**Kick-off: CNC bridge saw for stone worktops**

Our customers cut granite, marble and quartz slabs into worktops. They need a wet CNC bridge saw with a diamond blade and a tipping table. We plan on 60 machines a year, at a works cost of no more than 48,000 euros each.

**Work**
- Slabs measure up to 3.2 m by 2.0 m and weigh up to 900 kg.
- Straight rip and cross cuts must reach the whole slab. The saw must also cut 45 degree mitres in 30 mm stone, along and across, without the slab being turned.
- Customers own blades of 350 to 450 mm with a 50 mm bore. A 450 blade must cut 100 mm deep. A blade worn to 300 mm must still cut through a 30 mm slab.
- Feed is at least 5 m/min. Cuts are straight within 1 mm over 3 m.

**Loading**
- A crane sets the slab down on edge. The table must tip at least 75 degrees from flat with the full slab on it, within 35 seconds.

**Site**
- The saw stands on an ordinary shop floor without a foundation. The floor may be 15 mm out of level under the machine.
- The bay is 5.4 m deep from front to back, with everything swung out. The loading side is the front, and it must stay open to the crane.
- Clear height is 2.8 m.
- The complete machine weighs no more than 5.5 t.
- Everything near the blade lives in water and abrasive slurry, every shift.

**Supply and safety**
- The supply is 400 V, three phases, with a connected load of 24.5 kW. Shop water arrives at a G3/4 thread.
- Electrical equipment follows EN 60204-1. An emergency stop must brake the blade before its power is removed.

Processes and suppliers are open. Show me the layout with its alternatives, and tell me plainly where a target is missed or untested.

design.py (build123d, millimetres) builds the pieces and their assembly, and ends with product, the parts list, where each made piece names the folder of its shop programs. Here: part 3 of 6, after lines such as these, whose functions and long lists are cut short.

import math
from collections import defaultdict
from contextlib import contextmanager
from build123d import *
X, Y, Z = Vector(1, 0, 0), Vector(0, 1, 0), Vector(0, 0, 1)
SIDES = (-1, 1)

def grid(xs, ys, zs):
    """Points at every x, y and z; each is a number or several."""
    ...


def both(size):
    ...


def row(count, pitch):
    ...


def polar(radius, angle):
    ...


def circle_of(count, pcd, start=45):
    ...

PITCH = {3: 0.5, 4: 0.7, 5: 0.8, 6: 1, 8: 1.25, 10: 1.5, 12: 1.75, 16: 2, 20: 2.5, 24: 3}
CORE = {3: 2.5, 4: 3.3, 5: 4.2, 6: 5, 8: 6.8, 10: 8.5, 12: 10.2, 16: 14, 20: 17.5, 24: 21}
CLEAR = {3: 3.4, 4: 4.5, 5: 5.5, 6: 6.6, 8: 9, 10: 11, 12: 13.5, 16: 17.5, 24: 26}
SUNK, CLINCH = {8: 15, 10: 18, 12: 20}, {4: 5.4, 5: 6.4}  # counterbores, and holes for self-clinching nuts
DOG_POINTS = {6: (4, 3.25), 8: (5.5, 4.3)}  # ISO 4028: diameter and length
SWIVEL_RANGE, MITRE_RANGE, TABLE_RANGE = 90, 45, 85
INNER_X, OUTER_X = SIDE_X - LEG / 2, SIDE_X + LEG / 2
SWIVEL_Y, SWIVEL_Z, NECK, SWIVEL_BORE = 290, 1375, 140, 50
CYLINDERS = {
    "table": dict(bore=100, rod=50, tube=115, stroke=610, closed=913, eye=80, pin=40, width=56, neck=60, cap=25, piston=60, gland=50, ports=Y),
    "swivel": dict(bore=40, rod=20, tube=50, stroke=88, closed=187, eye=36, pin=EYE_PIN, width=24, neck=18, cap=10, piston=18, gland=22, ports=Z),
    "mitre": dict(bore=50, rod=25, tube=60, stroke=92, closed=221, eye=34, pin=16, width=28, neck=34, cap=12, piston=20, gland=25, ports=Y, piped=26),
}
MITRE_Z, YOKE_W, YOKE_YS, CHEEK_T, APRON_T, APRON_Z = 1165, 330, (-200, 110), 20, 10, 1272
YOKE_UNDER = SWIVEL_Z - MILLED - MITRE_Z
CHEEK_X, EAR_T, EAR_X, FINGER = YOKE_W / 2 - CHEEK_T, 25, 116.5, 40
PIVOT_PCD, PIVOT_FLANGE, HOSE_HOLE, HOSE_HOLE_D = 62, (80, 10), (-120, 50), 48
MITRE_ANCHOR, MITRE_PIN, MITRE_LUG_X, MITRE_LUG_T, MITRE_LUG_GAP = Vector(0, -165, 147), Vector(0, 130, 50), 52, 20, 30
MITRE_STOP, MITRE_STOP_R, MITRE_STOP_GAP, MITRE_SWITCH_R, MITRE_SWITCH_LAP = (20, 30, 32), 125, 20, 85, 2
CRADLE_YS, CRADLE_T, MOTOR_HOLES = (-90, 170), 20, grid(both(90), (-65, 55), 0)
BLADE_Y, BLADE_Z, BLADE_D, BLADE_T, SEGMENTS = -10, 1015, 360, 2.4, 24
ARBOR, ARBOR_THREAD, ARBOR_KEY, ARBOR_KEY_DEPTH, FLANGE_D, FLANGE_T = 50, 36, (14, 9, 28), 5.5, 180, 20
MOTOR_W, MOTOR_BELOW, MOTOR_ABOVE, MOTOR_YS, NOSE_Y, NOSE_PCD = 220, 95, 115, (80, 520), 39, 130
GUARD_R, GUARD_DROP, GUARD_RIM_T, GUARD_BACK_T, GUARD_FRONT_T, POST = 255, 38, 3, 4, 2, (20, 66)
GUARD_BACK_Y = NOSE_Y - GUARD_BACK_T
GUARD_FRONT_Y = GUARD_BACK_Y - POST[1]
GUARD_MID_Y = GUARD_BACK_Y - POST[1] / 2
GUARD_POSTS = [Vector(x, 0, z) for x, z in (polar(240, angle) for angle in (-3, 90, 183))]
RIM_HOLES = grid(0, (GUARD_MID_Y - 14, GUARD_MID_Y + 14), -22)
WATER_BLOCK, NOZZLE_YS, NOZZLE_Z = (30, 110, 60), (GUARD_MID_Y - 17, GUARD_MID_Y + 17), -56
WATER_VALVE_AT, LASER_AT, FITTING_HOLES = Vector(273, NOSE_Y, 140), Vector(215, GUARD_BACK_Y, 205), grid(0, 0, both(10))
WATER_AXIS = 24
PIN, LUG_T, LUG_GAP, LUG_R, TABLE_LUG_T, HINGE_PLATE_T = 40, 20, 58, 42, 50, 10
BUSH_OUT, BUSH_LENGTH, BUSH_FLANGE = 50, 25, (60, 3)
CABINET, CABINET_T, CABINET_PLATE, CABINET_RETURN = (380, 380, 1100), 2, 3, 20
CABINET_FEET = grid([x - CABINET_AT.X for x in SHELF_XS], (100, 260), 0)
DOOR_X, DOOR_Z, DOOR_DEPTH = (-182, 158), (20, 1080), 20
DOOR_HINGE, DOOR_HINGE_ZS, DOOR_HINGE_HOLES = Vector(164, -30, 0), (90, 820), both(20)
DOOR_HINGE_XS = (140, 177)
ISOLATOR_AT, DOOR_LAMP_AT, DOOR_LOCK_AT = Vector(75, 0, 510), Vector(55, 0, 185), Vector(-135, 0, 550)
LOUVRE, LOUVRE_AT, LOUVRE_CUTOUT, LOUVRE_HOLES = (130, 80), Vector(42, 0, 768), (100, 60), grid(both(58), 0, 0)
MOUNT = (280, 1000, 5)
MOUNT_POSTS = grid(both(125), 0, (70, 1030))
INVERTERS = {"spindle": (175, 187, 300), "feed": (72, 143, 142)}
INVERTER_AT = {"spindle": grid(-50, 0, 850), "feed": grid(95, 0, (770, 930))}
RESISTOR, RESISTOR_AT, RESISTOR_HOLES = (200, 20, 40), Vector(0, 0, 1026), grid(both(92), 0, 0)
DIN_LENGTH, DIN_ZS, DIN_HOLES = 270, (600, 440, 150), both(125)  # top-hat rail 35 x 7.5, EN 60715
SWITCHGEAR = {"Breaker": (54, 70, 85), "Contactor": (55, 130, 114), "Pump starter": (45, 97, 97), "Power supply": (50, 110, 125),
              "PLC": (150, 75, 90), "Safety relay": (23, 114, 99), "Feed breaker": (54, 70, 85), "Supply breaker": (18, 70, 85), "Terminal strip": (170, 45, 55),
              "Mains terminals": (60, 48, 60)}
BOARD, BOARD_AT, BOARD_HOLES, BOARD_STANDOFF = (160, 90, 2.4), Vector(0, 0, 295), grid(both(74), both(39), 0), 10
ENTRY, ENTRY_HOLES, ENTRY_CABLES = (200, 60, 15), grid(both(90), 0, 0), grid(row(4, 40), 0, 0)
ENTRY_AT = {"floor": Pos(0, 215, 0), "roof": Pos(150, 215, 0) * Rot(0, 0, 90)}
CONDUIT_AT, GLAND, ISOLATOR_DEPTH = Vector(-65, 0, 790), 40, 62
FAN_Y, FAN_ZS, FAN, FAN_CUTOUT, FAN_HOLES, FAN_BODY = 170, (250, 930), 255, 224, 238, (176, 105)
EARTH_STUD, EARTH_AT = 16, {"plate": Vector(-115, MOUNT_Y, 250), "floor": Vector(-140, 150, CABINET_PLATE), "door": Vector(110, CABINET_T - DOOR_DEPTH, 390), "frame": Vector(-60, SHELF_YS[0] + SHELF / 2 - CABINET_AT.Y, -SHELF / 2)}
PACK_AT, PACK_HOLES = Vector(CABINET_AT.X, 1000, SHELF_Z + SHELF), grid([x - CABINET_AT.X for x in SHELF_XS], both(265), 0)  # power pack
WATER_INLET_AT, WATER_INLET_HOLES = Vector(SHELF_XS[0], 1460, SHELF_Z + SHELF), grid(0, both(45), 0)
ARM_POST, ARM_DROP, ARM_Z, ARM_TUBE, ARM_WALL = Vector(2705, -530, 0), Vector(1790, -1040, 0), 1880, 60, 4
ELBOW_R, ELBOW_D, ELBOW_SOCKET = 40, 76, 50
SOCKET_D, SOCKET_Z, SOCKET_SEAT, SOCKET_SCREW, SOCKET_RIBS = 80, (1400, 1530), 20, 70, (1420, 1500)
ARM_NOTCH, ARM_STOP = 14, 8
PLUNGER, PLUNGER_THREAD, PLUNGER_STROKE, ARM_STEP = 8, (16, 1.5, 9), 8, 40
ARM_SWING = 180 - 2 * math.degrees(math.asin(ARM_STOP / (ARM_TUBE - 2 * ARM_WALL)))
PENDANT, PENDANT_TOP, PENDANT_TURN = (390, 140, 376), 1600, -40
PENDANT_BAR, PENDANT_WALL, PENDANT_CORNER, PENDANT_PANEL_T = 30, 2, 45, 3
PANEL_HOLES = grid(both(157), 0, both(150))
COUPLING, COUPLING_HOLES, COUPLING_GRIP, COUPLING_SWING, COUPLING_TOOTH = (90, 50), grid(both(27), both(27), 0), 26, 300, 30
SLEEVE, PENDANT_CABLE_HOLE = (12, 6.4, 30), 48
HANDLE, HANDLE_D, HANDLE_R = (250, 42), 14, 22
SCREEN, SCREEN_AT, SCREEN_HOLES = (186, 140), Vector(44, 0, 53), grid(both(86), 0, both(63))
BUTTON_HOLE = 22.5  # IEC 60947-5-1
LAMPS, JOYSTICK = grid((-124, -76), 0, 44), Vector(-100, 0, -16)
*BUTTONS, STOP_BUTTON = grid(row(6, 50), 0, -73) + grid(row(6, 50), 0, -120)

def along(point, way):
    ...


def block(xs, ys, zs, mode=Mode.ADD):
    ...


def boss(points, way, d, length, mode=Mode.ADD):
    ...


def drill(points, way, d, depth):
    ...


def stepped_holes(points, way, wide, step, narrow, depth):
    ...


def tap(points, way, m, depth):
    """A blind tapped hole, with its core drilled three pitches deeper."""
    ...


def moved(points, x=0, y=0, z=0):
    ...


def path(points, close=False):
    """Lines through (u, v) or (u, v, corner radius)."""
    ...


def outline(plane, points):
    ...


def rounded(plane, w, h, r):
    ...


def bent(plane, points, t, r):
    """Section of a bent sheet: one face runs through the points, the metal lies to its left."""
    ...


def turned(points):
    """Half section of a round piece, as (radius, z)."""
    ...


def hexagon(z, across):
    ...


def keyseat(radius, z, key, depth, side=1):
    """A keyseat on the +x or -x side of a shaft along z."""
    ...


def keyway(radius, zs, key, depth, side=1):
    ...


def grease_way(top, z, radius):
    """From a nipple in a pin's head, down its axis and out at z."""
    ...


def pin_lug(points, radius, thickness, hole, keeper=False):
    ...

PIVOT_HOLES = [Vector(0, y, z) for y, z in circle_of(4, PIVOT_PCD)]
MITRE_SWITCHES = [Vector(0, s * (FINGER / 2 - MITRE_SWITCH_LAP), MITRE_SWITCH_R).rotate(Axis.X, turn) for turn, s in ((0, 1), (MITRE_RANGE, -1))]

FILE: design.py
def mitre_stops():
    """Places of the two stop lugs on the inside of the left cheek."""
    reach = FINGER / 2 + MITRE_STOP_GAP
    return [Rot(angle, 0, 0) * Location(Plane((0, s * reach, MITRE_STOP_R), x_dir=Y * s, z_dir=X)) for angle, s in ((0, 1), (MITRE_RANGE, -1))]


def make_cheek(side):
    """From its inner face."""
    front, rear = YOKE_YS[0] + APRON_T, YOKE_YS[1]
    with BuildPart() as part:
        extrude(outline(Plane.YZ, [(front, YOKE_UNDER), (front, 0, 30), (-60, -52, 40), (50, -52, 50), (rear, 70, 40), (rear, YOKE_UNDER)]), CHEEK_T, dir=X * side)
        drill([(0, 0, 0)], X * side, PIN, CHEEK_T)
        drill(PIVOT_HOLES, X * side, 8, CHEEK_T)
        if side > 0:
            drill(MITRE_SWITCHES, X, 12, CHEEK_T)
            drill([(0, *HOSE_HOLE)], X, HOSE_HOLE_D, CHEEK_T)
    return part.part


MITRE_STOP_SCREW = Vector(0, 0, MITRE_STOP[2] / 2)


def make_stop_lug():
    length, width, height = MITRE_STOP
    with BuildPart() as part:
        block((0, length), both(width / 2), (0, height))
        drill([MITRE_STOP_SCREW], X, 8, length)
    return part.part


def make_apron():
    with BuildPart() as part:
        block(both(YOKE_W / 2), (0, APRON_T), (APRON_Z - MITRE_Z, YOKE_UNDER))
    return part.part


def make_anchor_lug():
    top = YOKE_UNDER - MITRE_ANCHOR.Z
    return pin_lug([(24, top), (-24, top)], 20, MITRE_LUG_T, CYLINDERS["mitre"]["pin"])


CRADLE_Z = BLADE_Z + MOTOR_ABOVE - MITRE_Z


def make_lever_lug():
    foot = CRADLE_Z + CRADLE_T - MITRE_PIN.Z
    return pin_lug([(-30, foot), (30, foot)], 20, MITRE_LUG_T, CYLINDERS["mitre"]["pin"])


def make_cradle_plate():
    with BuildPart() as part:
        block(both(EAR_X), CRADLE_YS, (0, CRADLE_T))
        drill(MOTOR_HOLES, Z, CLEAR[12], CRADLE_T)
    return part.part


def make_cradle_ear():
    """Its finger meets the two stop screws."""
    half = FINGER / 2
    with BuildPart() as part:
        extrude(outline(Plane.YZ, [(-70, -45, 10), (110, -45, 10), (110, -5, 10), (half, 55, 30), (half, 145, 8), (-half, 145, 8), (-half, 55, 30), (-70, 15, 20)]), EAR_T / 2, both=True)
        drill([(-EAR_T / 2, 0, 0)], X, BUSH_OUT, EAR_T)
    return part.part


def make_pivot_pin():
    """Its groove spreads the grease round the middle of the bush."""
    (flange, t), r, end = PIVOT_FLANGE, (PIN - 0.04) / 2, EAR_X + 2 - YOKE_W / 2
    middle = EAR_X + EAR_T / 2 - YOKE_W / 2
    near, far = middle + 2.5, middle - 2.5
    with BuildPart() as part:
        revolve(turned([(0, t), (flange / 2 - 1, t), (flange / 2, t - 1), (flange / 2, 0), (r, 0), (r, near), (r - 0.7, near), (r - 0.7, far), (r, far), (r, end + 1), (r - 1, end), (0, end)]))
        drill([(p.Y, p.Z, 0) for p in PIVOT_HOLES], Z, CLEAR[8], t)
        grease_way(t, middle, r)
    return part.part


# Spindle and guard: from the middle of the blade

NOSE_HOLES = [Vector(x, NOSE_Y, z) for x, z in circle_of(4, NOSE_PCD)]
MOTOR_FOOT_HOLES = moved(MOTOR_HOLES, y=SWIVEL_Y - BLADE_Y, z=MOTOR_ABOVE)
TERMINAL_BOX = ((-90, 10), (100, 195), (MOTOR_ABOVE, MOTOR_ABOVE + 65))
ARBOR_SHOULDER, ARBOR_END, ARBOR_TIP, ARBOR_WASHER = 38, -17, -53, (37, 66, 5)


def make_spindle_motor():
    """A low saw motor with its feet up."""
    (front, rear), half = MOTOR_YS, MOTOR_W / 2
    with BuildPart() as part:
        extrude(outline(Plane.XZ.offset(-front), [(10 - half, -MOTOR_BELOW, 60), (half - 10, -MOTOR_BELOW, 60), (half - 10, MOTOR_ABOVE - 25), (half, MOTOR_ABOVE - 25), (half, MOTOR_ABOVE, 4),
                                                  (-half, MOTOR_ABOVE, 4), (-half, MOTOR_ABOVE - 25), (10 - half, MOTOR_ABOVE - 25)]), rear - front, dir=Y)
        with Locations(*grid(0, (front + rear) / 2, [20 + z for z in row(7, 17)])):
            Box(MOTOR_W, rear - front - 60, 5)
        boss([(0, NOSE_Y, 0)], Y, 155, front - NOSE_Y)
        boss([(0, rear, 0)], Y, 188, 75)
        block(*TERMINAL_BOX)
        drill([(0, NOSE_Y, 0)], Y, 60.1, rear + 40 - NOSE_Y)
        drill([(0, front + 60, 0)], Y, 122, rear - front - 120)
        drill([(0, rear + 10, 0)], Y, 182, 62)
        with Locations(Plane.XZ.offset(-rear - 74)), PolarLocations(55, 16):
            Box(55, 8, 6, mode=Mode.SUBTRACT)
        drill(NOSE_HOLES, Y, 8, 18)
        drill(MOTOR_FOOT_HOLES, -Z, 12, 24)
    return part.part


def make_spindle_rotor():
    """Along z, which points to the rear; its left-hand thread is M36 x 2."""
    front, rear = MOTOR_YS
    with BuildPart() as part:
        revolve(turned([(0, ARBOR_TIP), (ARBOR_THREAD / 2 - 2, ARBOR_TIP), (ARBOR_THREAD / 2, ARBOR_TIP + 2), (ARBOR_THREAD / 2, ARBOR_END), (ARBOR / 2 - 0.02, ARBOR_END), (ARBOR / 2 - 0.02, ARBOR_SHOULDER),
                        (30, ARBOR_SHOULDER), (30, front + 60.05), (60, front + 60.05), (60, rear - 60.05), (30, rear - 60.05), (30, rear + 20), (85, rear + 20), (85, rear + 24), (30, rear + 24), (30, rear + 50), (0, rear + 50)]))
        with Locations((0, 0, rear + 36)), PolarLocations(56, 7):
            Box(56, 3, 26)
        keyseat(ARBOR / 2, ARBOR_SHOULDER / 2, ARBOR_KEY, ARBOR_KEY_DEPTH)
        extrude(hexagon(ARBOR_TIP, 17), 15, mode=Mode.SUBTRACT)  # a key holds it here while the nut is turned
    return part.part


def make_flange(hub, length):
    """From the face that grips the blade, which is relieved inside its rim."""
    r, bore = FLANGE_D / 2, ARBOR / 2
    with BuildPart() as part:
        revolve(turned([(bore, 1), (r - 21, 1), (r - 20, 0), (r, 0), (r, 7), (hub / 2, FLANGE_T - 2), (hub / 2, length - 1), (hub / 2 - 1, length), (bore + 1, length), (bore, length - 1)]))
    return part.part


def make_inner_flange():
    length = ARBOR_SHOULDER - BLADE_T / 2
    with BuildPart() as part:
        add(make_flange(84, length))
        keyway(ARBOR / 2, (0, length), ARBOR_KEY, ARBOR_KEY_DEPTH)
    return part.part


def make_outer_flange():
    return make_flange(84, FLANGE_T)


def make_blade():
    with BuildPart() as part:
        boss([(0, 0, -BLADE_T / 2)], Z, BLADE_D, BLADE_T)
        revolve(turned([(BLADE_D / 2 - 12, -1.7), (BLADE_D / 2, -1.7), (BLADE_D / 2, 1.7), (BLADE_D / 2 - 12, 1.7)]))
        with PolarLocations(BLADE_D / 2, SEGMENTS):
            Box(50, 4, 4, mode=Mode.SUBTRACT)
        drill([(0, 0, -2)], Z, ARBOR, 4)
    return part.part


def half_round(r):
    return [(r, -GUARD_DROP), (r, r, r), (-r, r, r), (-r, -GUARD_DROP)]


def make_guard_back():
    """Its ear carries the water valve and the laser."""
    v, laser = WATER_VALVE_AT, LASER_AT
    with BuildPart() as part:
        plane = Plane.XZ.offset(-GUARD_BACK_Y)
        extrude(outline(plane, half_round(GUARD_R)), GUARD_BACK_T, dir=Y)
        extrude(outline(plane, [(v.X - 70, v.Z - 20), (v.X + 12, v.Z - 20, 8), (v.X + 12, v.Z + 20, 8), (laser.X + 12, laser.Z + 20, 8), (laser.X - 12, laser.Z + 20, 8), (laser.X - 70, laser.Z - 40)]), GUARD_BACK_T, dir=Y)
        boss([(0, GUARD_BACK_Y, 0)], Y, 155, GUARD_BACK_T)
        drill([(0, GUARD_BACK_Y, 0)], Y, 92, GUARD_BACK_T)
        drill(NOSE_HOLES, -Y, CLEAR[8], GUARD_BACK_T)
        drill([(at.X, GUARD_BACK_Y, at.Z + p.Z) for at in (v, laser) for p in FITTING_HOLES], Y, CLEAR[5], GUARD_BACK_T)
    return part.part


def make_guard_rim():
    inner = GUARD_R - GUARD_RIM_T
    with BuildPart() as part:
        extrude(outline(Plane.XZ.offset(-GUARD_FRONT_Y), half_round(GUARD_R) + half_round(inner)[::-1]), POST[1], dir=Y)
        drill(moved(RIM_HOLES, x=-GUARD_R), X, CLINCH[5], GUARD_RIM_T)
        drill(moved(RIM_HOLES, x=GUARD_R), -X, CLINCH[5], GUARD_RIM_T)
    return part.part


def make_guard_front():
    with BuildPart() as part:
        extrude(outline(Plane.XZ.offset(-GUARD_FRONT_Y), half_round(GUARD_R) + [(-62, -GUARD_DROP, 6), (-62, 66, 62), (62, 66, 62), (62, -GUARD_DROP, 6)]), GUARD_FRONT_T, dir=-Y)
        drill(moved(GUARD_POSTS, y=GUARD_FRONT_Y), -Y, CLEAR[8], GUARD_FRONT_T)
    return part.part


def make_post():
    with BuildPart() as part:
        boss([(0, 0, 0)], Z, *POST)
        tap([(0, 0, POST[1])], -Z, 8, 18)
    return part.part


FLAP_T, FLAP_SWING = 3, 55


def make_flap():
    with BuildPart() as part:
        extrude(bent(Plane.XZ.offset(-GUARD_MID_Y), [(-40, -175), (0, -110), (0, 0)], FLAP_T, 100), 28, both=True)
        drill(RIM_HOLES, -X, CLEAR[5], FLAP_T)
    return part.part


def make_flap_strip():
    with BuildPart() as part:
        block((-FLAP_T, 0), (GUARD_MID_Y - 28, GUARD_MID_Y + 28), (RIM_HOLES[0].Z - 12, RIM_HOLES[0].Z + 12))
        drill(RIM_HOLES, -X, CLEAR[5], FLAP_T)
    return part.part


WATER_TOP, WATER_X, HOSE_TAIL = -10, WATER_VALVE_AT.X - GUARD_R, 32
WATER_Y, WATER_BACK = WATER_VALVE_AT.Y + WATER_AXIS, GUARD_FRONT_Y + WATER_BLOCK[1]


def make_water_block():
    """Water comes down at the rear, and leaves by a cross drilling to two nozzle ports; a set screw plugs its end. All four threads are sealed with compound."""
    w, length, h = WATER_BLOCK
    with BuildPart() as part:
        block((0, w), (GUARD_FRONT_Y, WATER_BACK), (WATER_TOP - h, WATER_TOP))
        drill(RIM_HOLES, X, CLEAR[5], w)
        stepped_holes([(WATER_X, WATER_Y, WATER_TOP)], -Z, 16, 18, CORE[16], WATER_TOP - NOZZLE_Z + 7)
        stepped_holes([(WATER_X, WATER_BACK, NOZZLE_Z)], -Y, 12, 8.5, CORE[12], length - 8)
        stepped_holes(grid(0, NOZZLE_YS, NOZZLE_Z), X, 12, 13, CORE[12], WATER_X + 2)
    return part.part


def make_hose_tail():
    with BuildPart() as part:
        boss([(0, 0, -16)], Z, 16, HOSE_TAIL + 16)
        extrude(hexagon(0, 22), 8)
        boss([(0, 0, 10)], Z, 24, HOSE_TAIL - 10)
        drill([(0, 0, -16)], Z, 12.5, HOSE_TAIL + 16)
    return part.part


def make_nozzle():
    """A jointed coolant hose, bent to the rim of the blade."""
    line = path([(-12, 0), (-110, 6, 90), (-170, -38)])
    joints = [Vector(p.X, 0, p.Y) for p in (line.position_at(k / 11) for k in range(12))]
    tip = (joints[-1] - joints[-2]).normalized()
    with BuildPart() as part:
        boss([(12, 0, 0)], -X, 12, 12)
        boss([(0, 0, 0)], -X, 19, 13)
        for a, b in zip(joints, joints[1:]):
            with Locations(along(a, b - a)):
                Cone(7, 10, (b - a).length + 2, align=(Align.CENTER, Align.CENTER, Align.MIN))
        with Locations(along(joints[-1], tip)):
            Cone(8, 4, 25, align=(Align.CENTER, Align.CENTER, Align.MIN))
    return part.part


def make_water_valve():
    with BuildPart() as part:
        block(both(15), (0, 42), both(18))
        boss([(0, WATER_AXIS, -34)], Z, 22, 34)
        boss([(0, WATER_AXIS, 0)], X, 22, 30)
        block((-12, 16), (8, 42), (18, 44))
        drill(FITTING_HOLES, Y, 5, 10)
    return part.part


def make_laser():
    with BuildPart() as part:
        block(both(12), (-24, 0), both(17))
        boss([Vector(0, -LASER_AT.Y, 0) + Vector(-0.6, 0, 0.8) * 35], (0.6, 0, -0.8), 26, 62)
        drill(FITTING_HOLES, -Y, 5, 10)
    return part.part


# Cabinet: from the middle of its front lower edge

def make_cabinet_shell():
    w, d, h = CABINET
    with BuildPart() as part:
        extrude(bent(Plane.XY.offset(CABINET_PLATE), [(w / 2, d - CABINET_RETURN), (w / 2, d), (-w / 2, d), (-w / 2, CABINET_PLATE)], CABINET_T, CABINET_T), h - 2 * CABINET_PLATE, dir=Z)
    return part.part


FAN_POINTS = grid(0, both(FAN_HOLES / 2), both(FAN_HOLES / 2))


def make_cabinet_side():
    w, d, h = CABINET
    with BuildPart() as part:
        block((w / 2 - CABINET_T, w / 2), (CABINET_PLATE, d - CABINET_RETURN), (CABINET_PLATE, h - CABINET_PLATE))
        for z in FAN_ZS:
            extrude(rounded(Plane((w / 2, FAN_Y, z), x_dir=Y, z_dir=X), FAN_CUTOUT, FAN_CUTOUT, 3), CABINET_T, dir=-X, mode=Mode.SUBTRACT)
            drill(moved(FAN_POINTS, w / 2, FAN_Y, z), -X, CLINCH[4], CABINET_T)
    return part.part


def make_cabinet_end(end):
    (w, d, _), entry = CABINET, ENTRY_AT[end]
    with BuildPart() as part:
        extrude(outline(Plane.XY, [(-w / 2, CABINET_PLATE), (w / 2, CABINET_PLATE), (w / 2, d, 4), (-w / 2, d, 4)]), CABINET_PLATE, dir=Z)
        extrude(rounded(Plane(entry), 160, 36, 6), CABINET_PLATE, mode=Mode.SUBTRACT)
        drill([(entry * Pos(p)).position for p in ENTRY_HOLES], Z, CLINCH[5], CABINET_PLATE)
        if end == "floor":
            drill(CABINET_FEET, Z, CLEAR[8], CABINET_PLATE)
    return part.part


def door_hinge_holes(leaf):
    return [Vector(DOOR_HINGE_XS[leaf], 0, z + v) for z in DOOR_HINGE_ZS for v in DOOR_HINGE_HOLES]


def make_cabinet_front():
    w, _, h = CABINET
    with BuildPart() as part:
        block(both(w / 2), (0, CABINET_PLATE), (0, h))
        extrude(rounded(Plane((sum(DOOR_X) / 2, 0, h / 2), x_dir=X, z_dir=-Y), DOOR_X[1] - DOOR_X[0] - 30, h - 70, 8), CABINET_PLATE, dir=Y, mode=Mode.SUBTRACT)
        drill(door_hinge_holes(1), Y, CLINCH[5], CABINET_PLATE)
    return part.part


def make_door():
    """A tray with four flanges and open corners."""
    (left, right), (low, high), y, gap = DOOR_X, DOOR_Z, -DOOR_DEPTH, 3 * CABINET_T
    with BuildPart() as part:
        extrude(bent(Plane.XY.offset(low + gap), [(left, -1), (left, y), (right, y), (right, -1)], CABINET_T, CABINET_T), high - low - 2 * gap, dir=Z)
        extrude(bent(Plane.YZ.offset(left + gap), [(-1, high), (y, high), (y, low), (-1, low)], CABINET_T, CABINET_T), right - left - 2 * gap, dir=X)
        drill(moved(door_hinge_holes(0), y=y), Y, CLEAR[5], CABINET_T)
        drill(moved([ISOLATOR_AT, DOOR_LAMP_AT, DOOR_LOCK_AT], y=y), Y, BUTTON_HOLE, CABINET_T)
        drill([CONDUIT_AT + Y * y], Y, GLAND + 0.5, CABINET_T)
        extrude(rounded(Plane(LOUVRE_AT + Y * y, x_dir=X, z_dir=Y), *LOUVRE_CUTOUT, 3), CABINET_T, mode=Mode.SUBTRACT)
        drill([LOUVRE_AT + p + Y * y for p in LOUVRE_HOLES], Y, CLINCH[4], CABINET_T)
    return part.part


def make_louvre():
    """Two hooded slots over a filter mat."""
    width = LOUVRE_CUTOUT[0]
    with BuildPart() as part:
        extrude(rounded(Plane.XZ, *LOUVRE, 4), 4)
        for z in both(20):
            extrude(outline(Plane.YZ, [(-4, z + 14), (-14, z - 6), (-4, z - 6)]), width / 2, both=True)
            extrude(outline(Plane.YZ, [(0, z + 8), (-4, z + 8), (-11, z - 6), (0, z - 6)]), width / 2 - 2, both=True, mode=Mode.SUBTRACT)
        drill(LOUVRE_HOLES, -Y, CLEAR[4], 4)
    return part.part


def make_conduit_gland():
    with BuildPart() as part:
        revolve(turned([(16, -14), (GLAND / 2, -14), (GLAND / 2, 0), (24, 0), (24, 20, 3), (18.1, 20), (18.1, 0), (16, 0)]))
    return part.part


def make_door_hinge(leaf):
    """From its pin: leaf 0 lies on the door, leaf 1 on the cabinet."""
    x, foot = DOOR_HINGE_XS[leaf] - DOOR_HINGE.X, -DOOR_HINGE.Y - DOOR_DEPTH * (1 - leaf)
    with BuildPart() as part:
        if leaf:
            block((x - 8, x + 10), (0, foot), both(32))
            for z in (-32, 12.1):
                block((0, x), (0, 7), (z, z + 19.9))
                boss([(0, 0, z)], Z, 15, 19.9)
            boss([(0, 0, -30)], Z, 6, 60)
        else:
            block((x - 10, -9), (0, foot), both(32))
            block((x, 0), (0, 7), both(12))
            boss([(0, 0, -12)], Z, 15, 24)
            drill([(0, 0, -12)], Z, 6.1, 24)
        drill(grid(x, foot, DOOR_HINGE_HOLES), -Y, *((CLEAR[5], foot) if leaf else (5, 9)))
    return part.part

def make_door_seal():
    """As the shut door squeezes it, from 25 to 18."""
    h = CABINET[2]
    plane = Plane((sum(DOOR_X) / 2, 0, h / 2), x_dir=X, z_dir=-Y)
    with BuildPart() as part:
        extrude(rounded(plane, DOOR_X[1] - DOOR_X[0] - 10, h - 50, 14), DOOR_DEPTH - CABINET_T)
        extrude(rounded(plane, DOOR_X[1] - DOOR_X[0] - 24, h - 64, 8), DOOR_DEPTH - CABINET_T, mode=Mode.SUBTRACT)
    return part.part


def panel_barrel(length=30):
    """The M22 neck of a panel fitting; the panel's face is z = 0."""
    boss([(0, 0, 0)], -Z, 22, length)


def make_lock_housing():
    with BuildPart() as part:
        panel_barrel(18)
        boss([(0, 0, 0)], Z, 28, 14)
        stepped_holes([(0, 0, 14)], -Z, 20.4, 9, 12.1, 32)
        block((0, 11), both(11), (-18, -15.5), Mode.SUBTRACT)
    return part.part


LOCK_REACH = DOOR_DEPTH + CABINET_PLATE + 0.1


def make_lock_spindle():
    """Its double bit lies sunk in the housing, so that the cabinet opens only with a key (EN 60204-1)."""
    with BuildPart() as part:
        boss([(0, 0, 5.1)], Z, 20, 2)
        boss([(0, 0, 7)], Z, 5, 6.5)
        block(both(1.2), both(6), (7, 12))
        boss([(0, 0, 6)], -Z, 12, LOCK_REACH + 6)
        boss([(0, 0, -18.1)], -Z, 18, LOCK_REACH - 18.1)
        revolve(turned([(5, -18.1), (9, -18.1), (9, -15.6), (5, -15.6)]), revolution_arc=90)  # runs in the notch of the housing
        block(both(4), both(4), (-LOCK_REACH - 2.5, -LOCK_REACH))
        drill([(0, 0, -LOCK_REACH - 2.5)], Z, 5, 12)
    return part.part


def make_lock_cam():
    with BuildPart() as part:
        block((-39, 9), both(9), (-LOCK_REACH - 3, -LOCK_REACH))
        block(both(4.05), both(4.05), (-LOCK_REACH - 3, -LOCK_REACH), Mode.SUBTRACT)
    return part.part


def make_isolator():
    with BuildPart() as part:
        panel_barrel()
        extrude(rounded(Plane.XY, 64, 64, 8), 6)
        boss([(0, 0, 6)], Z, 50, 12)
        block(both(7), both(26), (18, 34))
    return part.part


def make_isolator_body():
    with BuildPart() as part:
        extrude(rounded(Plane.XY, 64, 64, 4), ISOLATOR_DEPTH)
        drill([(0, 0, 0)], Z, 22, 30)
        drill(grid(row(3, 18), both(20), ISOLATOR_DEPTH), -Z, 8, 6)
    return part.part


def make_earth_stud():
    with BuildPart() as part:
        boss([(0, 0, 0)], Z, 6, EARTH_STUD)
        boss([(0, 0, 0)], Z, 14, 4)
        extrude(hexagon(4, 10), 5)
    return part.part


def make_button(head=24, height=10):
    with BuildPart() as part:
        panel_barrel(42)
        boss([(0, 0, 0)], Z, 29, 7)
        revolve(turned([(0, 7), (10, 7), (10, height - 8), (head / 2, height - 8), (head / 2, height, 3), (0, height)] if head > 29 else [(0, 7), (head / 2, 7), (head / 2, height + 2, 2), (0, height + 2)]))
    return part.part


def make_joystick():
    with BuildPart() as part:
        panel_barrel(50)
        revolve(turned([(0, 0), (15, 0), (15, 8), (5, 22), (5, 45), (9, 52), (9, 66, 5), (0, 66)]))
    return part.part


def make_panel_nut():
    with BuildPart() as part:
        extrude(hexagon(0, 27), 6)
        drill([(0, 0, 0)], Z, 22, 6)
    return part.part


def inverter_holes(kind):
    w, _, h = INVERTERS[kind]
    return grid(both(w / 2 - 12), 0, both(h / 2 - 7))


def make_mounting_plate():
    with BuildPart() as part:
        block(both(MOUNT[0] / 2), (0, MOUNT[2]), (50, 50 + MOUNT[1]))
        drill(MOUNT_POSTS, Y, CLEAR[8], MOUNT[2])
        drill([at + p for kind in INVERTERS for at in INVERTER_AT[kind] for p in inverter_holes(kind)] + grid(DIN_HOLES, 0, DIN_ZS) + moved(RESISTOR_HOLES, *RESISTOR_AT), Y, 5, MOUNT[2])
        drill([BOARD_AT + Vector(p.X, 0, p.Y) for p in BOARD_HOLES], Y, 3, MOUNT[2])
    return part.part


def make_inverter(kind):
    w, d, h = INVERTERS[kind]
    with BuildPart() as part:
        block(both(w / 2), (-3, 0), both(h / 2))
        block(both(w / 2), (-d, -0.4 * d), both(h / 2 - 16))
        with Locations(*grid(row(w // 12, 12), -0.2 * d, 0)):
            Box(3, 0.4 * d, h - 32)
        block(both(28), (-d - 3, -d), (h / 2 - 80, h / 2 - 24))
        drill(inverter_holes(kind), -Y, CLEAR[5], 3)
    return part.part


def make_braking_resistor():
    w, d, h = RESISTOR
    with BuildPart() as part:
        block(both(w / 2), (-3, 0), both(h / 2))
        block(both(w / 2 - 18), (-d, 0), both(h / 2))
        drill(RESISTOR_HOLES, -Y, CLEAR[5], 3)
    return part.part


def make_din_rail():
    with BuildPart() as part:
        extrude(outline(Plane.YZ, [(0, -13.5), (0, 13.5), (-6.5, 13.5), (-6.5, 17.5), (-7.5, 17.5), (-7.5, 12.5), (-1, 12.5), (-1, -12.5), (-7.5, -12.5), (-7.5, -17.5), (-6.5, -17.5), (-6.5, -13.5)]), DIN_LENGTH / 2, both=True)
        drill(grid(DIN_HOLES, 0, 0), -Y, CLEAR[5], 1)
    return part.part


def make_switchgear(name):
    """A unit that clips on the top-hat rail, with a row of terminals above and below."""
    w, d, h = SWITCHGEAR[name]
    with BuildPart() as part:
        block(both(w / 2), (-0.7 * d, -3), both(h / 2))
        block(both(w / 2), (-d, -3), both(h / 4))
        block(both(w / 2), (-7.5, -6.45), both(17.5), Mode.SUBTRACT)
        block(both(w / 2), (-7.5, 0), both(16.9), Mode.SUBTRACT)
        drill(grid(row(max(w // 15, 2), 14 if w > 30 else 10), -0.7 * d, both(3 * h / 8)), Y, 5.5, 4)
    return part.part


def make_valve_board():
    with BuildPart() as part:
        extrude(rounded(Plane.XY, *BOARD[:2], 2), BOARD[2])
        drill(BOARD_HOLES, Z, 3.2, BOARD[2])
    return part.part


def make_standoff():
    with BuildPart() as part:
        extrude(hexagon(0, 5.5), BOARD_STANDOFF)
        boss([(0, 0, 0)], -Z, 3, 6)
        drill([(0, 0, BOARD_STANDOFF)], -Z, 3, 7)
    return part.part


def make_cable_entry():
    with BuildPart() as part:
        extrude(rounded(Plane.XY, *ENTRY[:2], 8), ENTRY[2])
        drill(ENTRY_CABLES, Z, 28, ENTRY[2])
        drill(ENTRY_HOLES, Z, CLEAR[5], ENTRY[2])
    return part.part


def make_vent(fan):
    """Louvred filter in the cabinet's outer side, with or without the fan behind it."""
    size, depth = FAN_BODY
    with BuildPart() as part:
        extrude(rounded(Plane.YZ, FAN, FAN, 8), 6)
        block((-25, 0), both(FAN_CUTOUT / 2 - 2), both(FAN_CUTOUT / 2 - 2))
        if fan:
            block((-depth, -25), both(size / 2), both(size / 2))
            drill([(-depth, 0, 0)], X, size - 10, depth - 25)
        with Locations(*grid(-9.5, 0, row(12, 17))):
            Box(31, FAN_CUTOUT - 20, 10, mode=Mode.SUBTRACT)
        drill(FAN_POINTS, X, CLEAR[4], 6)
    return part.part


def make_power_pack():
    """Tank, upright pump motor, the table's valve, filler and gauge."""
    with BuildPart() as part:
        block(both(170), both(290), (0, 6))
        extrude(rounded(Plane.XY, 340, 480, 20), 300)
        extrude(rounded(Plane.XY.offset(300), 356, 496, 20), 8)
        boss([(0, 100, 308)], Z, 250, 16)
        boss([(0, 100, 308)], Z, 190, 330)
        with Locations((0, 100, 450)), PolarLocations(98, 18):
            Box(14, 4, 200)
        block((-50, 50), (-50, 10), (430, 530))
        block((-150, -30), (-220, -100), (308, 440))
        boss([(-90, -240, 410)], Y, 45, 160)
        boss([(100, -170, 308)], Z, 70, 50)
        boss([(-30, -160, 400)], X, 63, 30)
        drill(PACK_HOLES, Z, CLEAR[8], 6)
    return part.part


def make_water_inlet():
    """G3/4 inlet with its strainer and pressure switch."""
    with BuildPart() as part:
        block(both(20), both(58), (0, 6))
        block(both(20), both(25), (6, 56))
        boss([(0, 0, 30)], X, 30, 70)
        boss([(0, 0, 56)], Z, 26, 30)
        boss([(0, 0, 34)], -X, 32, 45)
        drill(WATER_INLET_HOLES, Z, CLEAR[8], 6)
    return part.part


# Pendant and its arm

def make_socket_rib():
    reach, r = ARM_POST.X - OUTER_X, SOCKET_D / 2
    with BuildPart() as part:
        extrude(outline(Plane.XY, [(-reach, -55), (-15, -r - 6, 5), (-15, r + 6, 5), (-reach, 55)]), 10, dir=Z)
        drill([(0, 0, 0)], Z, SOCKET_D, 10)
    return part.part


def make_arm_socket():
    r, bore, h = SOCKET_D / 2, ARM_TUBE / 2 + 0.1, SOCKET_Z[1] - SOCKET_Z[0]
    with BuildPart() as part:
        revolve(turned([(24, 0), (r - 1, 0), (r, 1), (r, h - 1), (r - 1, h), (bore + 1, h), (bore, h - 1), (bore, SOCKET_SEAT), (24, SOCKET_SEAT)]))
        drill([(0, 0, SOCKET_SCREW)], -Y, PLUNGER_THREAD[0], r)
        drill([(0, 0, SOCKET_SEAT + ARM_NOTCH / 2)], X, ARM_STOP, r)
    return part.part


ARM_SPAN = (ARM_DROP - ARM_POST).length
ARM_LENGTHS = {"post": ARM_Z - ELBOW_R - SOCKET_Z[0] - SOCKET_SEAT, "boom": round(ARM_SPAN) - 2 * ELBOW_R - 1, "drop": ARM_Z - ELBOW_R - PENDANT_TOP - COUPLING[1] + COUPLING_GRIP}


def make_arm_tube(name):
    with BuildPart() as part:
        boss([(0, 0, 0)], Z, ARM_TUBE, ARM_LENGTHS[name])
        drill([(0, 0, 0)], Z, ARM_TUBE - 2 * ARM_WALL, ARM_LENGTHS[name])
    return part.part


def make_arm_post():
    """Half of its foot is cut away: the ends of the notch meet the stop screw. The index plunger drops into the row of holes"""
    with BuildPart() as part:
        add(make_arm_tube("post"))
        block((0, ARM_TUBE), both(ARM_TUBE), (0, ARM_NOTCH), Mode.SUBTRACT)
        for turn in range(0, math.ceil(ARM_SWING), ARM_STEP):
            drill([(0, 0, SOCKET_SCREW - SOCKET_SEAT)], Vector(*polar(1, ARM_SWING / 2 - 90 - turn)), PLUNGER + 0.1, ARM_TUBE / 2)
    return part.part


PLUNGER_BODY = 18


def make_plunger_body():
    """From the shoulder of its thread; its spring is left out"""
    d, _, length = PLUNGER_THREAD
    with BuildPart() as part:
        boss([(0, 0, 0)], -Z, d, length)
        extrude(hexagon(0, 19), PLUNGER_BODY)
        drill([(0, 0, -length)], Z, PLUNGER + 0.05, length + PLUNGER_BODY)
        drill([(0, 0, 1)], Z, 12, 4 + PLUNGER_STROKE)
    return part.part


def make_plunger_pin():
    r, tip, knob = PLUNGER / 2, 1 - PLUNGER_THREAD[2] - PLUNGER_STROKE, PLUNGER_BODY + 0.5
    with BuildPart() as part:
        revolve(turned([(0, tip), (r - 0.5, tip), (r, tip + 0.5), (r, 1), (5.9, 1), (5.9, 5), (r, 5), (r, knob), (8, knob), (8, knob + 10), (15.5, knob + 14), (15.5, knob + 22, 4), (0, knob + 22)]))
    return part.part


ELBOW_SCREWS = [Vector(0, 0, -ELBOW_R - ELBOW_SOCKET / 2), Vector(ELBOW_R + ELBOW_SOCKET / 2, 0, 0)]


def make_elbow():
    """From the crossing of its axes; it opens toward -z and +x."""
    with BuildPart() as part:
        with BuildSketch(Plane.XY.offset(-ELBOW_R)):
            Circle(ELBOW_D / 2 - 3)
            Circle(ARM_TUBE / 2 - ARM_WALL, mode=Mode.SUBTRACT)
        revolve(axis=Axis((ELBOW_R, 0, -ELBOW_R), Y), revolution_arc=90)
        for way in (-Z, X):
            boss([way * ELBOW_R], way, ELBOW_D, ELBOW_SOCKET)
            drill([way * ELBOW_R], way, ARM_TUBE + 0.1, ELBOW_SOCKET)
        drill(ELBOW_SCREWS, -Y, 8, ELBOW_D / 2)
    return part.part


def coupling_sector(angle, play, mode):
    """The neck's tooth, or the groove that it runs in."""
    revolve(turned([(24, 6 + play), (28 - play, 6 + play), (28 - play, 9 + play), (24, 9 + play)]).rotate(Axis.Z, -angle / 2), revolution_arc=angle, mode=mode)


def make_coupling_flange():
    with BuildPart() as part:
        revolve(turned([(24, 0), (COUPLING[0] / 2, 0), (COUPLING[0] / 2, 20, 3), (32, 20), (32, 15), (35, 15), (35, 9), (24, 9)]))
        coupling_sector(COUPLING_SWING + COUPLING_TOOTH, 0, Mode.SUBTRACT)
        drill(COUPLING_HOLES, Z, 6, 12)
    return part.part


def make_coupling_neck():
    floor, top = COUPLING[1] - COUPLING_GRIP, COUPLING[1]
    with BuildPart() as part:
        revolve(turned([(24, 9.05), (34.95, 9.05), (34.95, 14.95), (31.95, 14.95), (31.95, 20.05), (38, 20.05), (38, top), (ARM_TUBE / 2 + 0.05, top), (ARM_TUBE / 2 + 0.05, floor), (24, floor)]))
        coupling_sector(COUPLING_TOOTH, 0.1, Mode.ADD)
        drill([(0, 0, top - COUPLING_GRIP / 2)], Y, 8, 38)
    return part.part


def make_pendant_bar(length):
    """An aluminium profile along x, its outer face toward +z."""
    depth = PENDANT[1]
    with BuildPart() as part:
        with BuildSketch(Plane.YZ.offset(-length / 2)):
            with Locations((0, -PENDANT_BAR / 2)):
                RectangleRounded(depth, PENDANT_BAR, 2 * PENDANT_WALL)
                RectangleRounded(depth - 2 * PENDANT_WALL, PENDANT_BAR - 2 * PENDANT_WALL, PENDANT_WALL, mode=Mode.SUBTRACT)
        extrude(amount=length)
    return part.part


def sleeve_holes(points):
    """A sleeve goes in through the inner wall, so that the screw clamps the outer one alone."""
    stepped_holes(moved(points, z=-PENDANT_BAR), Z, SLEEVE[0] + 0.2, PENDANT_WALL, CLEAR[6], PENDANT_BAR)


def make_sleeve(outside, bore, length):
    with BuildPart() as part:
        boss([(0, 0, 0)], Z, outside, length)
        drill([(0, 0, 0)], Z, bore, length)
    return part.part


def make_pendant_rail():
    with BuildPart() as part:
        add(make_pendant_bar(PENDANT[0] - 2 * PENDANT_CORNER))
    return part.part


def make_pendant_head():
    with BuildPart() as part:
        add(make_pendant_rail())
        drill([(0, 0, 0)], -Z, PENDANT_CABLE_HOLE, PENDANT_BAR)
        sleeve_holes(COUPLING_HOLES)
    return part.part


HANDLE_HOLES = grid(both(HANDLE[0] / 2), -42, 0)


def make_pendant_side():
    with BuildPart() as part:
        add(make_pendant_bar(PENDANT[2] - 2 * PENDANT_CORNER))
        sleeve_holes(HANDLE_HOLES)
    return part.part


CORNER_SCREW = Vector(PANEL_HOLES[-1].X - PENDANT[0] / 2, 0, PANEL_HOLES[-1].Z - PENDANT[2] / 2)


def make_pendant_corner():
    """The upper right one, from its outer edge; its two spigots enter the profiles."""
    c, half, inner = PENDANT_CORNER, PENDANT[1] / 2, PENDANT_WALL + 0.25
    spigot = (PENDANT[1] - 2 * inner, PENDANT_BAR - 2 * inner, 2.5)
    with BuildPart() as part:
        extrude(outline(Plane.XZ, [(0, 0, 22), (-c, 0), (-c, -c), (0, -c)]), half, both=True)
        extrude(rounded(Plane((-c, 0, -PENDANT_BAR / 2), x_dir=Y, z_dir=-X), *spigot), 10)
        extrude(rounded(Plane((-PENDANT_BAR / 2, 0, -c), x_dir=Y, z_dir=-Z), *spigot), 10)
        for s in SIDES:
            drill([CORNER_SCREW + Y * s * half], -Y * s, 3.2, 18)
    return part.part


def make_pendant_back():
    with BuildPart() as part:
        extrude(rounded(Plane.XZ, PENDANT[0] - 2 * PENDANT_BAR + 6, PENDANT[2] - 2 * PENDANT_BAR + 6, 6), PENDANT_PANEL_T)
        drill(PANEL_HOLES, -Y, CLEAR[4], PENDANT_PANEL_T)
    return part.part


def make_pendant_panel():
    with BuildPart() as part:
        add(make_pendant_back())
        extrude(rounded(Plane(SCREEN_AT, x_dir=X, z_dir=-Y), SCREEN[0] - 28, SCREEN[1] - 20, 2), PENDANT_PANEL_T, mode=Mode.SUBTRACT)
        drill([SCREEN_AT + p for p in SCREEN_HOLES], -Y, CLINCH[4], PENDANT_PANEL_T)
        drill([*LAMPS, JOYSTICK, *BUTTONS, STOP_BUTTON], -Y, BUTTON_HOLE, PENDANT_PANEL_T)
    return part.part


def make_screen_case():
    with BuildPart() as part:
        extrude(rounded(Plane.XZ, *SCREEN, 4), 7)
        block(both(SCREEN[0] / 2 - 15), (0, 35), both(SCREEN[1] / 2 - 11))
        block(both(79.5), (-7, -5), both(53.5), Mode.SUBTRACT)
        drill(SCREEN_HOLES, -Y, CLEAR[4], 7)
    return part.part


def make_screen_glass():
    with BuildPart() as part:
        block(both(78), (-7, -5), both(52))
    return part.part


def make_handle():
    half, reach = HANDLE[0] / 2, HANDLE[1]
    with BuildPart() as part:
        line = Plane.XZ * path([(-half, 0), (-half, reach, HANDLE_R), (half, reach, HANDLE_R), (half, 0)])
        with BuildSketch(Plane((-half, 0, 0))):
            Circle(HANDLE_D / 2)
        sweep(path=line)
        tap(grid(both(half), 0, 0), Z, 6, 14)
    return part.part


# Standard fasteners: the origin is the face that bears on the work, and the shank points to -z

def shank(m, length):
    revolve(turned([(0, 0), (m / 2, 0), (m / 2, 0.6 - length), (m / 2 - 0.6, -length), (0, -length)]))


def make_cap_screw(m, length):
    head, key = {3: (5.5, 2.5), 4: (7, 3), 5: (8.5, 4), 6: (10, 5), 8: (13, 6), 10: (16, 8), 12: (18, 10)}[m]
    with BuildPart() as part:
        shank(m, length)
        boss([(0, 0, 0)], Z, head, m)
        extrude(hexagon(m, key), -0.55 * m, mode=Mode.SUBTRACT)
    return part.part


def make_button_screw(m, length):
    head, height, key = {4: (7.6, 2.2, 2.5), 5: (9.5, 2.75, 3), 6: (10.5, 3.3, 4), 8: (14, 4.4, 5), 10: (17.5, 5.5, 6)}[m]
    with BuildPart() as part:
        shank(m, length)
        revolve(turned([(0, 0), (head / 2, 0), (head / 2, 0.15 * height), (0.36 * head, height, 0.2 * head), (0, height)]))
        extrude(hexagon(height, key), -0.6 * height, mode=Mode.SUBTRACT)
    return part.part


def make_sunk_screw(m, length):
    with BuildPart() as part:
        shank(m, length)
        revolve(turned([(0, 0), (1.12 * m, 0), (m / 2, -0.62 * m), (0, -0.62 * m)]))
        extrude(hexagon(0, 0.625 * m), -0.4 * m, mode=Mode.SUBTRACT)
    return part.part


ACROSS = {6: 10, 8: 13, 12: 18, 16: 24, 24: 36, 36: 55, 40: 50}


def make_bolt(m, length):
    with BuildPart() as part:
        shank(m, length)
        extrude(hexagon(0, ACROSS[m]), {8: 5.3, 12: 7.5, 16: 10, 24: 15}[m])
    return part.part


def make_flange_bolt(m, length):
    with BuildPart() as part:
        shank(m, length)
        boss([(0, 0, 0)], Z, 14.2, 1.1)
        extrude(hexagon(0, ACROSS[m]), m)
    return part.part


def make_set_screw(m, length):
    with BuildPart() as part:
        shank(m, length)
        extrude(hexagon(0, m / 2), -0.45 * m, mode=Mode.SUBTRACT)
    return part.part


def make_dog_screw(m, length):
    d, dog = DOG_POINTS[m]
    with BuildPart() as part:
        add(make_set_screw(m, length - dog))
        boss([(0, 0, -length)], Z, d, dog)
    return part.part


def make_dowel(d, length):
    r, lead = d / 2, d / 10
    with BuildPart() as part:
        revolve(turned([(0, 0), (r - lead, 0), (r, lead), (r, length - lead), (r - lead, length), (0, length)]))
    return part.part


def make_shoulder_screw(m, length):
    with BuildPart() as part:
        revolve(turned([(0, 11), (12, 11), (12, 0), (7.99, 0), (7.99, -length), (m / 2, -length), (m / 2, -length - 18), (0, -length - 18)]))
        extrude(hexagon(11, 8), -6, mode=Mode.SUBTRACT)
    return part.part


def make_tapping_screw(d, length):
    with BuildPart() as part:
        shank(d, length)
        revolve(turned([(0, 0), (4, 0), (4, 3.1, 2), (0, 3.1)]))
    return part.part


NUT_H = {8: 6.8, 12: 10.8, 16: 14.8, 24: 21.5, 36: 24, 40: 7}


def make_nut(m, height=None):
    with BuildPart() as part:
        extrude(hexagon(0, ACROSS[m]), height or NUT_H[m])
        drill([(0, 0, 0)], Z, m, NUT_H[m])
    return part.part


def make_clinch_nut(m):
    r, neck = {4: 7.9, 5: 8.7}[m] / 2, CLINCH[m] / 2
    with BuildPart() as part:
        revolve(turned([(m / 2, -0.9), (neck, -0.9), (neck, 0), (r, 0), (r, 2), (m / 2, 2)]))
    return part.part


def make_nylon_nut(m):
    with BuildPart() as part:
        add(make_nut(m))
        revolve(turned([(m / 2, NUT_H[m]), (0.47 * ACROSS[m], NUT_H[m]), (0.47 * ACROSS[m], NUT_H[m] + 0.3 * m, m / 8), (m / 2, NUT_H[m] + 0.3 * m)]))
    return part.part


def make_washer(bore, outside, t):
    with BuildPart() as part:
        revolve(turned([(bore / 2, 0), (outside / 2, 0), (outside / 2, t), (bore / 2, t)]))
    return part.part


# What each piece is made of, or bought as

STEEL, STRONG_STEEL, SHEET, SHAFT_STEEL, IRON, STAINLESS = "mild steel S235", "structural steel S355", "steel DC01", "steel C45", "cast iron", "stainless steel 304"
WHITE, ORANGE, GREY = "#e8e4e0 paint", "#f6a400 paint", "#a9ada0 paint"
YELLOW_CLOTH, BLACK, BRIGHT = "#f0b800 plastic", "black plastic", "steel"

MADE = {name: kind for kind, names in {
    (STEEL, WHITE): "Sole, Leg, Foot, Base beam, Side beam, Beam cap, End plate, Front haunch, Rear haunch, Front soffit, Rear soffit, Sill, Splash panel, Panel rib, Gusset, "
                    "Shelf arm, Shelf rail, Hinge plate, Hinge lug, Ram foot lug, Rest pad, Table bracket, Rail pad, Tray arm, Y tray, Socket rib, Arm socket, Arm post, Arm boom, Arm drop, "
                    "Table beam, Table end, Table bearer, Middle tie, Outer tie, Table lug, Ram head lug, Slab stop seat, Slab stop cover, Slab stop",
    (STEEL, ORANGE): "Saddle plate, Left saddle plate, Saddle web, Saddle rib, Saddle end, Eye post, Steady plate, Steady front, Steady rear, Lock bar, Bridge bracket, X tray, Front runner, Rear runner, Chain bracket, Bellows plate, "
                     "Motor plate, Motor spacer, Mast, Slide plate, Lift lug, Swivel shelf, Slide cheek, Yoke plate, Left cheek, Right cheek, Apron, Anchor lug, Stop lug, Cradle plate, Cradle ear, Lever lug, Seam strip",
    (SHEET, ORANGE): "Hood, Hood side, Head cover, Cover side, Cover top, Cover brow, Cover skirt, Pod, Pod lid",
    (IRON, ORANGE): "Bridge, Carriage",
    (STEEL, "#3a3630 paint"): "Floor plate",
    (STEEL, "#6c6c60 paint"): "Guard back, Guard rim, Guard front, Guard post",
    (STEEL, GREY): "Cabinet post, Cabinet roof, Cabinet floor, Cabinet front",
    (SHEET, GREY): "Cabinet shell, Cabinet side, Door",
    (STEEL, "zinc steel"): "Stop block, Switch plate, Mounting plate, Flap strip, Kerb splice, Kerb corner",
    (STRONG_STEEL, "blackened steel"): "Swivel deck, Deck rib, Anchor post, Crank, Crank pin",
    ("galvanised steel DX51D", "zinc steel"): "Kerb",
    (SHAFT_STEEL, "blackened steel"): "Pinion, X shaft, Swivel shaft, Swivel housing, Index block",
    (SHAFT_STEEL, ORANGE): "Cross shaft",
    (SHAFT_STEEL, "zinc steel"): "Hinge pin, Pivot pin",
    (SHAFT_STEEL, "#c8961e paint"): "Inner flange, Outer flange",
    (STAINLESS, STAINLESS): "Type plate, Dog post, Dog rod, Dog, Handle",
    ("phosphor bronze", "bronze"): "Bush",
    ("brass C360", "brass"): "Water block",
    ("aluminium 6063-T6", "aluminium"): "Pendant head, Pendant rail, Pendant side",
    ("aluminium 5052-H32", "#8f8c88 paint"): "Pendant panel, Pendant back",
    ("PA12", BLACK): "Pendant corner",
    ("rubber", "#55534e rubber"): "Flap",
    ("pine", "pine"): "Slat",
    ("FR4", "green"): "Valve board",
}.items() for name in names.split(", ")}
SAME_SHAPE = {"Guard post": "post", "Cabinet post": "post"}
STANDARDS = {"Cap screw": "ISO4762", "Button screw": "ISO7380", "Sunk screw": "ISO10642", "Bolt": "ISO4017", "Set screw": "ISO4026", "Nut": "ISO4032", "Nylon nut": "ISO7040",
             "Thin nut": "ISO4035", "Clinch nut": "CLINCH", "Tapping screw": "TAPPING", "Dowel": "ISO2338"}


def thread(male, d, points, way, depth, pitch=None):
    return [{"male": male, "d": d, "pitch": pitch or PITCH[d], "from": list(Vector(p)), "to": list(Vector(p) + way * depth)} for p in points]


def tapped(d, points, way, depth, pitch=None):
    return thread(False, d, points, way, depth, pitch)


def stud(d, start, length, pitch=None):
    return thread(True, d, [(0, 0, start)], -Z, length, pitch)


def bought(name, finish, grams, threads=(), material="steel", **more):
    return {"bought": name, "finish": finish, "material": material, "grams": grams, "threads": list(threads), **more}
